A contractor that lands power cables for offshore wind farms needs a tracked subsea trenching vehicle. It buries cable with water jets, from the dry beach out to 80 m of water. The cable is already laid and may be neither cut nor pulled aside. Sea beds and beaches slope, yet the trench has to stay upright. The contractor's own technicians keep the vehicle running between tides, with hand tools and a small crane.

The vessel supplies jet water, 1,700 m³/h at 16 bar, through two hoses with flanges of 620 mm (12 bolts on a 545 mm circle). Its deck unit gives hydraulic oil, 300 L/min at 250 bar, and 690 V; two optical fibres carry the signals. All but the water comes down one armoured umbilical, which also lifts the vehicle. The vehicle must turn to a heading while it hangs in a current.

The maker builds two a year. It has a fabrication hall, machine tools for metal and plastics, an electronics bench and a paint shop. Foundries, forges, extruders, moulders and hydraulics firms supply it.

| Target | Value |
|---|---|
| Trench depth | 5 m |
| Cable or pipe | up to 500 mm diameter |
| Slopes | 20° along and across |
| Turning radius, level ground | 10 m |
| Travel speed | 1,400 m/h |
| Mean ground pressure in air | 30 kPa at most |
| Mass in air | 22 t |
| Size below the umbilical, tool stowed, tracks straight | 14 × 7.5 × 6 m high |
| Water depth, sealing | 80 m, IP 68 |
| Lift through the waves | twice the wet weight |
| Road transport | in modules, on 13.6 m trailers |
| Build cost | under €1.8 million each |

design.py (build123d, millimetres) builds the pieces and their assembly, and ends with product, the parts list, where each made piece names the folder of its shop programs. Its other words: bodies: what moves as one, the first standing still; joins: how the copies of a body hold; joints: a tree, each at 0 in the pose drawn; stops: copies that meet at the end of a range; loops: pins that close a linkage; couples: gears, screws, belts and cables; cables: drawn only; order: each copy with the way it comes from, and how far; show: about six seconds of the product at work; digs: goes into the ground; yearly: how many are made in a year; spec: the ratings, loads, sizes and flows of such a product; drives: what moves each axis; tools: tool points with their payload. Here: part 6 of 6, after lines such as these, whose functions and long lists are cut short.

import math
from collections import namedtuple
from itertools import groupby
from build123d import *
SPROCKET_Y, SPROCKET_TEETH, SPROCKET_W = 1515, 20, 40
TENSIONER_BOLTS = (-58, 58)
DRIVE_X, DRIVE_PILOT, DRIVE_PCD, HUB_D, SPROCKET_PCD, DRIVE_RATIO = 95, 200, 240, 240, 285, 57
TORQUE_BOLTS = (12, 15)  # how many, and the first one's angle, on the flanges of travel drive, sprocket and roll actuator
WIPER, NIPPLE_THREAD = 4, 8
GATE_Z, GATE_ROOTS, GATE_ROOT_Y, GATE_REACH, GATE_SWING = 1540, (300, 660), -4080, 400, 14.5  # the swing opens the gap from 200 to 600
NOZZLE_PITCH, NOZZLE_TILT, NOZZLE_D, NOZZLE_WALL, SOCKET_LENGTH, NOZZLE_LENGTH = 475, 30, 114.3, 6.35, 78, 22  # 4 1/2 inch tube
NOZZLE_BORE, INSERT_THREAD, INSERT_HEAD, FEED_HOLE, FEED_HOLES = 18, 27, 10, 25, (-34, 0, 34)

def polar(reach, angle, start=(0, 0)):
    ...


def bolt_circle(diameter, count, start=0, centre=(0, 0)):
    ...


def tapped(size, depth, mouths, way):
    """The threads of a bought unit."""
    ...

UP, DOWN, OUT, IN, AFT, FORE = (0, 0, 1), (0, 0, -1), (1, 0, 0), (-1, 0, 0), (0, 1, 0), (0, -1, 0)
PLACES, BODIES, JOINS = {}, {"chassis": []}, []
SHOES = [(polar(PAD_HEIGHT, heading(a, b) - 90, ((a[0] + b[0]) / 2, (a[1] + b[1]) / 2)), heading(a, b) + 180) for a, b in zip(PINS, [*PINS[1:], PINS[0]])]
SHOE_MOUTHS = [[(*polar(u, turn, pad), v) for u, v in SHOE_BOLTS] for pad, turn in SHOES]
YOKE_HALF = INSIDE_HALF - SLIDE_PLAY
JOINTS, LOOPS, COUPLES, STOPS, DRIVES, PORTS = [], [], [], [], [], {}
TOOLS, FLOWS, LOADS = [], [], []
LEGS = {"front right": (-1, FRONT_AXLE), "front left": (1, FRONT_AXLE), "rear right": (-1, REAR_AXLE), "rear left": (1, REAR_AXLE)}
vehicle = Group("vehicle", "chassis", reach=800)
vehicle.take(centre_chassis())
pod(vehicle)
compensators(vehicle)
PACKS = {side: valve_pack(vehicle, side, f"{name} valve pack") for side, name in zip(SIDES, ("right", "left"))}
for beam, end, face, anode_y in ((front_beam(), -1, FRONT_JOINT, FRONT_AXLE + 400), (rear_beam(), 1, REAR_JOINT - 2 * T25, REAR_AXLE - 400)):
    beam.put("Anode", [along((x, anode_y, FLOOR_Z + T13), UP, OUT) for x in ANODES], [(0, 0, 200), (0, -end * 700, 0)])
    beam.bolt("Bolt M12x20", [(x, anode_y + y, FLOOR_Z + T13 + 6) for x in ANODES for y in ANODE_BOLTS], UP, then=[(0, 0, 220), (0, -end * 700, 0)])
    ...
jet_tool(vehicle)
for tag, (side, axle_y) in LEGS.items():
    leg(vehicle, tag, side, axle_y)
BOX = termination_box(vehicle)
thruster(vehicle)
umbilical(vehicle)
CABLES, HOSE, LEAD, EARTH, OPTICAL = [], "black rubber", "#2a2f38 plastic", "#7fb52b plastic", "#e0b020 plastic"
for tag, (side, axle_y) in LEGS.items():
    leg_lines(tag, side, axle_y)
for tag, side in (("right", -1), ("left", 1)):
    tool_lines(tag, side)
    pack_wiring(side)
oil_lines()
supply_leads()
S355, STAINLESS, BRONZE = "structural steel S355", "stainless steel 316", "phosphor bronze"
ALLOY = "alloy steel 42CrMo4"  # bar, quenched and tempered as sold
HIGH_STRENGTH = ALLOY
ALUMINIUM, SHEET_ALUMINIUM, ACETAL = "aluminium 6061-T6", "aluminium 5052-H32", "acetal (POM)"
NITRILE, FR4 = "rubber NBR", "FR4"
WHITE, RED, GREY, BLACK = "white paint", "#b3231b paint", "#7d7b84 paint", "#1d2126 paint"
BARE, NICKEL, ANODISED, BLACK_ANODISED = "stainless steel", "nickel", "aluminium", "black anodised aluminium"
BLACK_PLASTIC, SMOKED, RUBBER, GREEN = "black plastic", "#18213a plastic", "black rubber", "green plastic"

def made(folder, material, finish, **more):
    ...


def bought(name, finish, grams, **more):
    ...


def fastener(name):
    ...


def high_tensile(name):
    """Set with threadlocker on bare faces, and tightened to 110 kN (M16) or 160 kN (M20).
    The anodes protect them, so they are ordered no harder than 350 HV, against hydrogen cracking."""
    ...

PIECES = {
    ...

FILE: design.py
    "Track chain": bought("light crawler chain, made to order: 36 links of 216 pitch and 82 high, bushes 40, M16 shoe holes on 105 x 50, sealed and greased", "#8792a3 paint", 226000, threads=[t for mouths, (_, turn) in zip(SHOE_MOUTHS, SHOES) for t in tapped(16, 20, mouths, (*polar(1, turn - 90), 0))]),
    "Roller shaft": bought("crawler bottom roller, 150 tread, sealed", WHITE, 12000),
    "Roller shell": bought("crawler bottom roller, 150 tread, sealed", "#9aa0a3 paint", 15000),
    "Idler wheel": bought("crawler idler with yoke, 500 tread, sealed", "#9aa0a3 paint", 57000),
    "Idler yoke": bought("crawler idler with yoke, 500 tread, sealed", WHITE, 33000, threads=[t for k in (-1, 1) for t in tapped(20, 42, [(0, 0, k * YOKE_HALF)], (0, 0, -k))]),
    "Tensioner": bought("track tensioner: grease cylinder with caged recoil spring, 75 kN preload, 50 of recoil", RED, 32000, threads=tapped(16, 24, [(0, y, 0) for y in TENSIONER_BOLTS], UP)),
    "Tensioner rod": bought("track tensioner: grease cylinder with caged recoil spring, 75 kN preload, 50 of recoil", RED, 12000),
    "Travel motor": bought("planetary travel drive 57:1 with piston motor of 80 cm3, disc brake, speed pickup and face seal, gear case with its own oil and a compensator port behind a motor seal for 10 bar, 12 kNm rated, 15 kNm peak", "dark grey paint", 55000, threads=tapped(16, 27, [(*p, DRIVE_X) for p in bolt_circle(DRIVE_PCD, *TORQUE_BOLTS)], DOWN)),
    "Travel rotor": bought("planetary travel drive 57:1 with piston motor of 80 cm3, disc brake, speed pickup and face seal, gear case with its own oil and a compensator port behind a motor seal for 10 bar, 12 kNm rated, 15 kNm peak", "steel", 9000),
    "Travel hub": bought("planetary travel drive 57:1 with piston motor of 80 cm3, disc brake, speed pickup and face seal, gear case with its own oil and a compensator port behind a motor seal for 10 bar, 12 kNm rated, 15 kNm peak", "dark grey paint", 52000, threads=tapped(16, 25, [(*p, SPROCKET_W / 2) for p in bolt_circle(SPROCKET_PCD, *TORQUE_BOLTS)], UP)),
    "Sprocket": bought("sprocket for crawler chain of 216 pitch, 20 teeth on 699 pitch diameter, hardened", "dark grey paint", 62000),
    "Tilt sensor": bought("subsea two-axis tilt sensor, 24 V 1 W, CAN", "black plastic", 450),
    "Case compensator": bought("spring-loaded oil compensator, 1.5 litres, 0.5 bar, with fill coupling, relief valve and CAN level sensor", "black plastic", 3200),
    "Hoop elbow": made("hoop_elbow", S355, RED),
    "Hoop flange": made("hoop_flange", S355, RED),
    "Hoop cheek": made("hoop_cheek", S355, RED),
    "Hoop bar": made("hoop_bar", S355, RED),
    "Hoop cap": bought("butt-weld cap, 3 inch XS, ASME B16.9", RED, 850, material="mild steel S235"),
    "Journal bush": made("journal_bush", BRONZE, "bronze"),
    "Pin bush": made("pin_bush", BRONZE, "bronze"),
    "Pivot bush": made("pivot_bush", BRONZE, "bronze"),
    "Journal wiper": bought("pin wiper seal 140 x 148 x 4, NBR in a stainless case", RUBBER, 25, material=NITRILE),

    "Pin wiper": bought("pin wiper seal 70 x 78 x 4, NBR in a stainless case", RUBBER, 12, material=NITRILE),
    "Pivot wiper": bought("pin wiper seal 100 x 108 x 4, NBR in a stainless case", RUBBER, 18, material=NITRILE),
    "Grease nipple": bought("grease nipple M8, DIN 71412 A, stainless", "stainless steel", 5, threads=[{"male": True, "d": NIPPLE_THREAD, "pitch": 1.25, "from": [0, 0, 0], "to": [0, 0, -6]}]),
    "Barrel": made("barrel", S355, WHITE),
    "Stub axle": made("stub_axle", ALLOY, NICKEL),
    "Axle cap": made("axle_cap", STAINLESS, BARE),
    "Pitch arm": made("pitch_arm", S355, WHITE),
    "Pitch stop": made("pitch_stop", S355, WHITE),
    "Hub ring": made("hub_ring", S355, WHITE),
    "Stop ring": made("stop_ring", S355, WHITE),
    "Hub plate": made("hub_plate", S355, WHITE),
    "Trunnion boss": made("trunnion_boss", S355, WHITE),
    "Roll boss": made("roll_boss", S355, WHITE),
    "Roll pin": bought("parallel pin 25 m6 x 200, sizes to ISO 2338, super duplex 1.4410, not hardened", "stainless steel", 760),
    "Roll actuator": bought("subsea helical rotary actuator, 9 kNm, 40 degrees between its own stops, bearings for 120 kN, with counterbalance and relief valves and CAN angle sensor", RED, 50000),
    "Roll shaft": bought("subsea helical rotary actuator, 9 kNm, 40 degrees between its own stops, bearings for 120 kN, with counterbalance and relief valves and CAN angle sensor", "chrome", 26000),
    "Trunnion": made("trunnion", ALLOY, NICKEL),
    "Roll trunnion": made("roll_trunnion", ALLOY, NICKEL),
    "Tiller plate": made("tiller_plate", S355, WHITE),
    "Upper ear": made("upper_ear", S355, WHITE),
    "Lower ear": made("lower_ear", S355, WHITE),
    "Stub side": made("stub_side", S355, WHITE),
    "Axle plate": made("axle_plate", S355, WHITE),
    "Axle saddle": made("axle_saddle", S355, WHITE),
    "Leg pin": made("leg_pin", ALLOY, NICKEL),
    "Short pin": made("short_pin", ALLOY, NICKEL),
    "Clevis pin": made("clevis_pin", ALLOY, NICKEL),
    "Gate pin": made("gate_pin", ALLOY, NICKEL),
    "Small pin": made("small_pin", ALLOY, NICKEL),
    "Steer pin": made("steer_pin", ALLOY, NICKEL),
    "Pivot pin": made("pivot_pin", ALLOY, NICKEL),
    "Lift pin": made("lift_pin", ALLOY, NICKEL),
    "Pin flag": made("pin_flag", S355, NICKEL),
    "Small flag": made("small_flag", S355, NICKEL),
    "Main flag": made("main_flag", S355, NICKEL),
    "Pin boss": made("pin_boss", S355, WHITE),
    "Link boss": made("link_boss", S355, WHITE),
    "Pivot boss": made("pivot_boss", S355, WHITE),
    "Long eye": made("long_eye", S355, WHITE),
    "Short eye": made("short_eye", S355, WHITE),
    "Pivot eye": made("pivot_eye", HIGH_STRENGTH, WHITE),
    "Kingpin eye": made("kingpin_eye", S355, WHITE),
    "Lift barrel": bought("subsea hydraulic cylinder 160/70 x 460, 250 bar, with sealed and greased eyes, counterbalance valves, pressure sensor on the piston side and stroke transducer", RED, 86000),
    "Lift rod": bought("subsea hydraulic cylinder 160/70 x 460, 250 bar, with sealed and greased eyes, counterbalance valves, pressure sensor on the piston side and stroke transducer", "chrome", 46000),
    "Tool barrel": bought("subsea hydraulic cylinder 200/90 x 290, 250 bar, with sealed and greased eyes, counterbalance and relief valves and stroke transducer", RED, 86000),
    "Tool rod": bought("subsea hydraulic cylinder 200/90 x 290, 250 bar, with sealed and greased eyes, counterbalance and relief valves and stroke transducer", "chrome", 97000),
    "Steer barrel": bought("subsea hydraulic cylinder 100/45 x 190, 250 bar, long rod, with sealed and greased eyes, counterbalance valves and stroke transducer", RED, 12500),
    "Steer rod": bought("subsea hydraulic cylinder 100/45 x 190, 250 bar, long rod, with sealed and greased eyes, counterbalance valves and stroke transducer", "chrome", 10000),
    "Gap barrel": bought("subsea hydraulic cylinder 63/36 x 120, 250 bar, with sealed and greased eyes, relieving counterbalance valves set at 60 bar (piston side) and 90 bar (rod side) and stroke transducer", RED, 5500),
    "Gap rod": bought("subsea hydraulic cylinder 63/36 x 120, 250 bar, with sealed and greased eyes, relieving counterbalance valves set at 60 bar (piston side) and 90 bar (rod side) and stroke transducer", "chrome", 4000),
    "Link side": made("link_side", HIGH_STRENGTH, WHITE),
    "Link back": made("link_back", HIGH_STRENGTH, WHITE),
    "Link doubler": made("link_doubler", HIGH_STRENGTH, WHITE),
    "Link belly": made("link_belly", HIGH_STRENGTH, WHITE),
    "Link rib": made("link_rib", HIGH_STRENGTH, WHITE),
    "Link lug": made("link_lug", S355, WHITE),
    "Flat link": made("flat_link", S355, WHITE),
    "Knuckle cheek": made("knuckle_cheek", HIGH_STRENGTH, WHITE),
    "Shin front": made("shin_front", S355, WHITE),
    "Shin back": made("shin_back", S355, WHITE),
    "Shin lip": made("shin_lip", S355, WHITE),
    "Throat plate": made("throat_plate", S355, WHITE),
    "Shin wall": made("shin_wall", S355, WHITE),
    "Foot top": made("foot_top", S355, WHITE),
    "Hose clamp": made("hose_clamp", ACETAL, BLACK_PLASTIC),
    "Foot sole": made("foot_sole", S355, WHITE),
    "Toe sole": made("toe_sole", S355, WHITE),
    "Toe plate": made("toe_plate", S355, WHITE),
    "Neck plate": made("neck_plate", S355, WHITE),
    "Arm cheek": made("arm_cheek", S355, WHITE),
    "Arm top": made("arm_top", HIGH_STRENGTH, WHITE),
    "Arm under": made("arm_under", S355, WHITE),
    "Steer arm": made("steer_arm", S355, WHITE),
    "Steer gusset": made("steer_gusset", S355, WHITE),
    "Steer lug": made("steer_lug", S355, WHITE),
    "Kingpin": made("kingpin", ALLOY, NICKEL),
    "Chassis frame": made("chassis_frame", S355, WHITE),
    "Post flange": made("post_flange", S355, WHITE),
    "Keel plate": made("keel_plate", S355, WHITE),
    "Keel ramp": made("keel_ramp", S355, WHITE),
    "Girder middle": made("girder_middle", S355, WHITE),
    "Girder end": made("girder_end", S355, WHITE),
    "Deck middle": made("deck_middle", S355, WHITE),
    "Deck end": made("deck_end", S355, WHITE),
    "Arch web": made("arch_web", S355, WHITE),
    "Arch soffit": made("arch_soffit", S355, WHITE),
    "Crown web": made("crown_web", HIGH_STRENGTH, WHITE),
    "Rear web": made("rear_web", S355, WHITE),
    "Roof half": made("roof_half", S355, WHITE),
    "Roof slope": made("roof_slope", S355, WHITE),
    "Ring band": made("ring_band", S355, WHITE),
    "Lift beam": made("lift_beam", S355, WHITE),
    "Lift lug": made("lift_lug", HIGH_STRENGTH, WHITE),
    "Swing stop": made("swing_stop", S355, WHITE),
    "Pack bearer": made("pack_bearer", S355, WHITE),
    "Joint flange": made("joint_flange", S355, WHITE),
    "Tapped flange": made("tapped_flange", S355, WHITE),
    "Front root": made("front_root", S355, WHITE),
    "Front cheek": made("front_cheek", HIGH_STRENGTH, WHITE),
    "Rear root": made("rear_root", S355, WHITE),
    "Rear cheek": made("rear_cheek", HIGH_STRENGTH, WHITE),
    "Hip cheek": made("hip_cheek", HIGH_STRENGTH, WHITE),
    "Outrigger top": made("outrigger_top", HIGH_STRENGTH, WHITE),
    "Outrigger under": made("outrigger_under", HIGH_STRENGTH, WHITE),
    "Outrigger soffit": made("outrigger_soffit", HIGH_STRENGTH, WHITE),
    "Ram lug": made("ram_lug", S355, WHITE),
    "Cross joist": made("cross_joist", S355, WHITE),
    "Long joist": made("long_joist", S355, WHITE),
    "Front web": made("front_web", S355, WHITE),
    "Tail web": made("tail_web", S355, WHITE),
    "Front cap": made("front_cap", S355, WHITE),
    "Front roof": made("front_roof", S355, WHITE),
    "Tail roof": made("tail_roof", S355, WHITE),
    "Beam floor": made("beam_floor", S355, WHITE),
    "Inner diaphragm": made("inner_diaphragm", S355, WHITE),
    "Boom diaphragm": made("boom_diaphragm", HIGH_STRENGTH, WHITE),
    "Tail diaphragm": made("tail_diaphragm", S355, WHITE),
    "Front upstand": made("front_upstand", S355, WHITE),
    "Square upstand": made("square_upstand", S355, WHITE),
    "Long gusset": made("long_gusset", S355, WHITE),
    "Short gusset": made("short_gusset", S355, WHITE),
    "Floor gusset": made("floor_gusset", S355, WHITE),
    "Boom inner": made("boom_inner", S355, WHITE),
    "Boom outer": made("boom_outer", HIGH_STRENGTH, WHITE),
    "Boom top": made("boom_top", S355, WHITE),
    "Boom under": made("boom_under", S355, WHITE),
    "Boom wing": made("boom_wing", S355, WHITE),
    "Boom web": made("boom_web", S355, WHITE),
    "Boom knee": made("boom_knee", HIGH_STRENGTH, WHITE),
    "Tool ram lug": made("tool_ram_lug", S355, WHITE),
    "Latch hanger": made("latch_hanger", S355, WHITE),
    "Latch web": made("latch_web", S355, WHITE),
    "Latch bar": made("latch_bar", ALLOY, NICKEL),
    "Box post": made("box_post", S355, WHITE),
    "Thruster leg": made("thruster_leg", S355, WHITE),
    "Thruster pad": made("thruster_pad", S355, WHITE),
    "Nose plate": made("nose_plate", S355, WHITE),
    "Spine plate": made("spine_plate", HIGH_STRENGTH, WHITE),
    "Spine web": made("spine_web", HIGH_STRENGTH, WHITE),
    "Horn lug": made("horn_lug", S355, WHITE),
    "Spine flange": made("spine_flange", HIGH_STRENGTH, WHITE),
    "Nose strap": made("nose_strap", S355, WHITE),
    "Nose shelf": made("nose_shelf", HIGH_STRENGTH, WHITE),
    "Shelf tie": made("shelf_tie", HIGH_STRENGTH, WHITE),
    "Gap ram lug": made("gap_ram_lug", S355, WHITE),
    "Gate eye": made("gate_eye", S355, WHITE),
    "Gate strap": made("gate_strap", HIGH_STRENGTH, WHITE),
    "Gate lever": made("gate_lever", S355, WHITE),
    "Gate web": made("gate_web", S355, WHITE),
    "Low baffle": made("low_baffle", S355, RED),
    "Middle baffle": made("middle_baffle", S355, RED),
    "Top baffle": made("top_baffle", S355, RED),
    "Head inner": made("head_inner", S355, RED),
    "Head outer": made("head_outer", S355, RED),
    "Head top": made("head_top", S355, RED),
    "Head under": made("head_under", S355, RED),
    "Head front": made("head_front", S355, RED),
    "Head back": made("head_back", S355, RED),
    "Latch eye": made("latch_eye", S355, RED),
    "Head lug": made("head_lug", S355, RED),
    "Head brace": made("head_brace", S355, RED),
    "Top pipe": made("top_pipe", HIGH_STRENGTH, RED),
    "Tip pipe": made("tip_pipe", HIGH_STRENGTH, RED),
    "Middle pipe": made("middle_pipe", HIGH_STRENGTH, RED),
    "Bottom pipe": made("bottom_pipe", HIGH_STRENGTH, RED),
    "Pipe plug": made("pipe_plug", S355, RED),
    "Short web": made("short_web", HIGH_STRENGTH, RED),
    "Long web": made("long_web", HIGH_STRENGTH, RED),
    "Ridge toe": made("ridge_toe", HIGH_STRENGTH, RED),
    "Ridge side": made("ridge_side", HIGH_STRENGTH, RED),
    "Ridge cap": made("ridge_cap", HIGH_STRENGTH, RED),
    "Nozzle socket": made("nozzle_socket", S355, RED),
    "Nozzle": made("nozzle", S355, RED),
    "Jet insert": bought("solid-stream jet nozzle M27 x 2, bore 18, hardened stainless, with sealing face", "stainless steel", 120, threads=[{"male": True, "d": INSERT_THREAD, "pitch": 2, "from": [0, 0, 0], "to": [0, 0, -NOZZLE_LENGTH]}]),
    "Left elbow": bought("butt-weld elbow 16 inch STD, 90 degrees, long radius, ASME B16.9, trimmed, left", RED, 64000, material=S355),
    "Right elbow": bought("butt-weld elbow 16 inch STD, 90 degrees, long radius, ASME B16.9, trimmed, right", RED, 64000, material=S355),
    "Inlet pipe": made("inlet_pipe", S355, RED),
    "Inlet elbow": bought("butt-weld elbow 16 inch STD, 30 degrees, short radius, ASME B16.9", RED, 20000, material=S355),
    "Inlet flange": made("inlet_flange", S355, RED),
    "Pack back": made("pack_back", ALUMINIUM, ANODISED),
    "Pack side": made("pack_side", ALUMINIUM, ANODISED),
    "Pack end": made("pack_end", ALUMINIUM, ANODISED),
    "Pack flange": made("pack_flange", ALUMINIUM, ANODISED),
    "Pack gasket": made("pack_gasket", NITRILE, RUBBER),
    "Pack shim": made("pack_shim", STAINLESS, BARE),
    "Bank gasket": made("bank_gasket", NITRILE, RUBBER),
    "Bank shim": made("bank_shim", STAINLESS, BARE),
    "Pack window": made("pack_window", ACETAL, SMOKED),
    "Pack frame": made("pack_frame", STAINLESS, BARE),
    "Valve bank": bought("proportional valve bank on a ported plate, 10 sections, load sensing, with drain gallery, 250 bar, 20 coils 24 V 0.8 A", "blackened steel", 105000),
    "Valve board": made("valve_board", FR4, GREEN),
    "Board spacer": bought("spacer 3.2 x 6 x 12, nylon", "white plastic", 0.3),
    "Connector": bought("subsea bulkhead connector, 12 contacts, 600 V 10 A, M24", "stainless steel", 190, threads=[{"male": True, "d": 24, "pitch": 1.5, "from": [0, 0, 0], "to": [0, 0, -12]}]),
    "Power connector": bought("subsea bulkhead connector, 5 contacts, 600 V 40 A, M24", "stainless steel", 210, threads=[{"male": True, "d": 24, "pitch": 1.5, "from": [0, 0, 0], "to": [0, 0, -12]}]),
    "Fibre connector": bought("subsea optical bulkhead connector, 2 single-mode fibres, M24", "stainless steel", 190, threads=[{"male": True, "d": 24, "pitch": 1.5, "from": [0, 0, 0], "to": [0, 0, -12]}]),
    "Oil nipple": bought("oil nipple M8 with bonded seal and check valve, to fill or bleed", "stainless steel", 25, threads=[{"male": True, "d": 8, "pitch": 1.25, "from": [0, 0, 0], "to": [0, 0, -9]}]),
    "Hose nipple": bought("straight hose nipple M8 with bonded seal, open bore", "stainless steel", 20, threads=[{"male": True, "d": 8, "pitch": 1.25, "from": [0, 0, 0], "to": [0, 0, -9]}]),
    "Box back": made("box_back", STAINLESS, BARE),
    "Box side": made("box_side", STAINLESS, BARE),
    "Box top": made("box_top", STAINLESS, BARE),
    "Box bottom": made("box_bottom", STAINLESS, BARE),
    "Box flange": made("box_flange", STAINLESS, BARE),
    "Box gasket": made("box_gasket", NITRILE, RUBBER),
    "Box shim": made("box_shim", STAINLESS, BARE),
    "Box window": made("box_window", ACETAL, SMOKED),
    "Box frame": made("box_frame", STAINLESS, BARE),
    "Transformer rail": made("transformer_rail", STAINLESS, BARE),
    "Earth lug": bought("cable lug 6 mm2 for M6, tinned copper", "zinc", 3),
    "Transformer": bought("oil-immersed transformer with rectifier and 40 A output fuse, 690 V to 24 V DC 1500 W", "copper", 58000),
    "Splice tray": bought("fibre splice tray for 4 fusion splices, oil-proof", "white plastic", 250),
    "Gland": bought("subsea cable gland M63, stainless", "stainless steel", 2600, threads=[{"male": True, "d": 63, "pitch": 1.5, "from": [0, 0, 0], "to": [0, 0, -22]}]),
    "Gland nut": bought("gland lock nut M63 x 1.5, stainless", "stainless steel", 180, threads=[{"male": False, "d": 63, "pitch": 1.5, "from": [0, 0, 0], "to": [0, 0, 10]}]),
    "Pod tube": made("pod_tube", ALUMINIUM, BLACK_ANODISED),
    "Pod blank cap": made("pod_blank_cap", ALUMINIUM, BLACK_ANODISED),
    "Pod port cap": made("pod_port_cap", ALUMINIUM, BLACK_ANODISED),
    "Pod seal": bought("O-ring 196 x 5, NBR 70", "black rubber", 15, material=NITRILE),
    "Pod foot": made("pod_foot", STAINLESS, BARE),
    "Pod tray": made("pod_tray", SHEET_ALUMINIUM, ANODISED),
    "Fuse unit": bought("24 V distribution unit, 40 A, with stop relay, signal terminals and six monitored electronic fuses: 10 A, 10 A, 5 A and three of 2 A", "dark grey plastic", 450),
    "Controller": bought("vehicle controller with fibre Ethernet switch, 3 CAN ports and stop output, 24 V 15 W", "dark grey plastic", 900),
    "Attitude sensor": bought("attitude and heading reference with depth input, 24 V 8 W", "#2b5ea7 paint", 1200),
    "Depth sensor": bought("depth transmitter 0 to 10 bar, 24 V, M24", "stainless steel", 190, threads=[{"male": True, "d": 24, "pitch": 1.5, "from": [0, 0, 0], "to": [0, 0, -20]}]),
    "Compensator": bought("spring-loaded oil compensator, 50 litres, 0.5 bar, with level sensor", "black plastic", 62000),
    "Compensator band": bought("spring-loaded oil compensator, 50 litres, 0.5 bar, with level sensor", "stainless steel", 600),
    "Anode": bought("aluminium anode, bolt-on, 9 kg", "zinc", 9000),
    "Flat anode": bought("aluminium anode on a steel strap, weld-on, 4.5 kg", "zinc", 4500),
    "Disc anode": bought("zinc anode, disc 70 x 25", "zinc", 640),
    "Thruster duct": bought("ducted hydraulic thruster, 580 propeller, bent-axis motor for a case pressure of 10 bar, oil-filled shaft chamber with a compensator port, 350 Nm, 8 kN", RED, 24000),
    "Thruster motor": bought("ducted hydraulic thruster, 580 propeller, bent-axis motor for a case pressure of 10 bar, oil-filled shaft chamber with a compensator port, 350 Nm, 8 kN", WHITE, 58000),
    "Propeller": bought("ducted hydraulic thruster, 580 propeller, bent-axis motor for a case pressure of 10 bar, oil-filled shaft chamber with a compensator port, 350 Nm, 8 kN", "#a9adc0 paint", 9000),
    "Termination": bought("lifting umbilical termination with cone socket for double steel armour, three hose couplings, 690 V and fibre connector and vertebra bend restrictor, 600 kN working, 900 kN design load, 2400 kN breaking", GREY, 255000, material="cast steel"),
    "Armour cone": bought("lifting umbilical termination with cone socket for double steel armour, three hose couplings, 690 V and fibre connector and vertebra bend restrictor, 600 kN working, 900 kN design load, 2400 kN breaking", GREY, 7000),
    "Bend restrictor": bought("lifting umbilical termination with cone socket for double steel armour, three hose couplings, 690 V and fibre connector and vertebra bend restrictor, 600 kN working, 900 kN design load, 2400 kN breaking", "#d3d335 plastic", 105000),
    "Bend stiffener": bought("lifting umbilical termination with cone socket for double steel armour, three hose couplings, 690 V and fibre connector and vertebra bend restrictor, 600 kN working, 900 kN design load, 2400 kN breaking", GREY, 14000),
    "Bolt M10x30": fastener("ISO4017 M10x30"),
    "Bolt M12x20": fastener("ISO4017 M12x20"),
    "Bolt M12x30": fastener("ISO4017 M12x30"),
    "Bolt M12x35": fastener("ISO4017 M12x35"),
    "Bolt M16x130": fastener("ISO4017 M16x130"),
    "Bolt M16x40": fastener("ISO4017 M16x40"),
    "Bolt M16x50": fastener("ISO4017 M16x50"),
    "Bolt M16x60": high_tensile("ISO4017 M16x60 class 10.9"),
    "Bolt M16x70": high_tensile("ISO4017 M16x70 class 10.9"),
    "Bolt M20x50": high_tensile("ISO4017 M20x50 class 10.9"),
    "Bolt M8x16": fastener("ISO4017 M8x16"),
    "Bolt M8x30": fastener("ISO4017 M8x30"),
    "Nut M16": fastener("ISO4032 M16"),
    "Screw M10x20": fastener("ISO4762 M10x20"),
    "Screw M10x35": fastener("ISO4762 M10x35"),
    "Screw M10x50": fastener("ISO4762 M10x50"),
    "Screw M16x40": fastener("ISO4762 M16x40"),
    "Screw M20x40": fastener("ISO4762 M20x40"),
    "Screw M3x20": fastener("ISO4762 M3x20"),
    "Screw M3x8": fastener("ISO4762 M3x8"),
    "Screw M6x10": fastener("ISO4762 M6x10"),
    "Screw M6x16": fastener("ISO4762 M6x16"),
    "Screw M6x20": fastener("ISO4762 M6x20"),
    "Screw M8x20": fastener("ISO4762 M8x20"),
    "Screw M8x45": fastener("ISO4762 M8x45"),
    "Screw M8x50": fastener("ISO4762 M8x50"),
    "Washer M16": high_tensile("ISO7089 M16"),  # hardened, 300 HV
}


def each(axis, value, end=""):
    return {f"{tag} {axis}": value for tag in LEGS if tag.startswith(end)}


product = {
    "name": "Four-track subsea jet trencher",
    "yearly": 2,
    "pieces": PIECES,
    "bodies": BODIES,
    "joins": JOINS,
    "joints": JOINTS,
    "loops": LOOPS,
    "couples": COUPLES,
    "stops": STOPS,
    "drives": DRIVES,
    "tools": TOOLS,
    # Lift: the vehicle is launched and recovered on its umbilical, which has two opposite layers of galvanised armour wires, 3.15 thick, of grade 1770.
    #   Like its termination it is rated 600 kN working, for the flooded vehicle at 2 g in the splash zone, and 2400 kN breaking.
    # Oil: 250 bar and 300 L/min from the deck unit, by two hoses of 38 bore to the right valve bank and on to the left one. Each loses 9 bar
    #   in 100 m, which leaves the drives their 210 bar on 200 m of umbilical. A third hose, of 25 bore, takes only the motors' case drains and the
    #   valves' pilot oil to the deck tank. It stands 1.1 bar under the sea at rest at 100 m, and up to 7 bar over it when running cold, so it never
    #   meets the sea across a seal: each motor has a shaft seal for 10 bar, and beyond it the gear case, or the thruster's seal chamber, has oil
    #   and a compensator of its own, which holds it 0.5 bar over the sea at any depth.
    # Rails: 690 V 3 A by the umbilical's lead to the termination box; 24 V, fused 40 A, from its transformer by the second lead to the pod's
    #   power connector, two contacts of 40 A a pole and one for earth, and on to the fuse unit. That fuses each branch before it reaches a 10 A
    #   connector: each valve board 10 A (it draws 9, through the stop relay, with CAN in the same lead), the survey port 5 A, and the level sensors,
    #   the depth sensor and the controller with the attitude sensor 2 A each. A short opens its own fuse only, and the controller reports it.
    #   The 690 V is fused and insulation-monitored on deck; each power lead's earth core ends on a screw of its own in the termination box.
    #   The boxes are full of oil, which carries their heat to the walls and goes to and from the compensators through open nipples.
    # Fibre: two fibres in the umbilical's lead are spliced, in the termination box's tray, to two in the second lead, whose moulded branch
    #   plugs into the pod's optical connector; a pigtail inside goes to the controller's switch.
    # Drivers: each board switches twenty coils of 0.8 A, one of each pair at a time. Each bank feeds two travel motors, two roll actuators, two steer
    #   and two lift cylinders and a gap cylinder; the right one the tool cylinder, the left one the thruster. Two hoses reach each, and a drain each motor.
    # Brakes: the travel brakes open on their motors' pressure; valves on each cylinder and actuator hold it when its hoses go slack.
    # Sensors: a lead a leg, with moulded branches, brings the lift and steer strokes and the lift pressure to the board's loop inputs and the speed pickup, roll angle,
    #   tilt sensor and gear oil level to its CAN bus; three leads bring the tool and gap strokes; the other level sensors end at the pod, beside depth and attitude.
    #   The pod's survey port has 24 V and Ethernet for the cable tracker, sonar and cameras that each job's surveyor brings.
    # Stop: the buttons are on deck. They trip the oil and water pumps and, by the fibre, the stop relay, so that all valves centre and all brakes close;
    #   the relay also drops when the fibre goes dark.
    "cables": CABLES,
    "order": vehicle.steps,
    "digs": BODIES["right sword"] + BODIES["left sword"],
    "show": [
        {"move": {**each("drive", 120), **each("steer", 12, "front"), **each("steer", -12, "rear"), "thruster": 720}, "seconds": 1.2},
        {"move": {**each("steer", 0), "front right lift": 20, "rear left lift": 20, "front right pitch": -8, "rear left pitch": 8, "front right roll": 6, "rear left roll": 6}, "seconds": 1.2},
        {"move": {**each("lift", 0), **each("pitch", 0), **each("roll", 0), "right gap": 2 * GATE_SWING, "left gap": 2 * GATE_SWING}, "seconds": 1.2},
        {"move": {"sword lowering": 32, **each("drive", 240)}, "seconds": 1.6},
        {"move": {**each("drive", 420), "thruster": 1440}, "seconds": 1.2, "steady": True},
    ],
    "spec": {"grams": 22_000_000, "volts": 690, "ip": 68, "flows": FLOWS, "loads": LOADS},
}
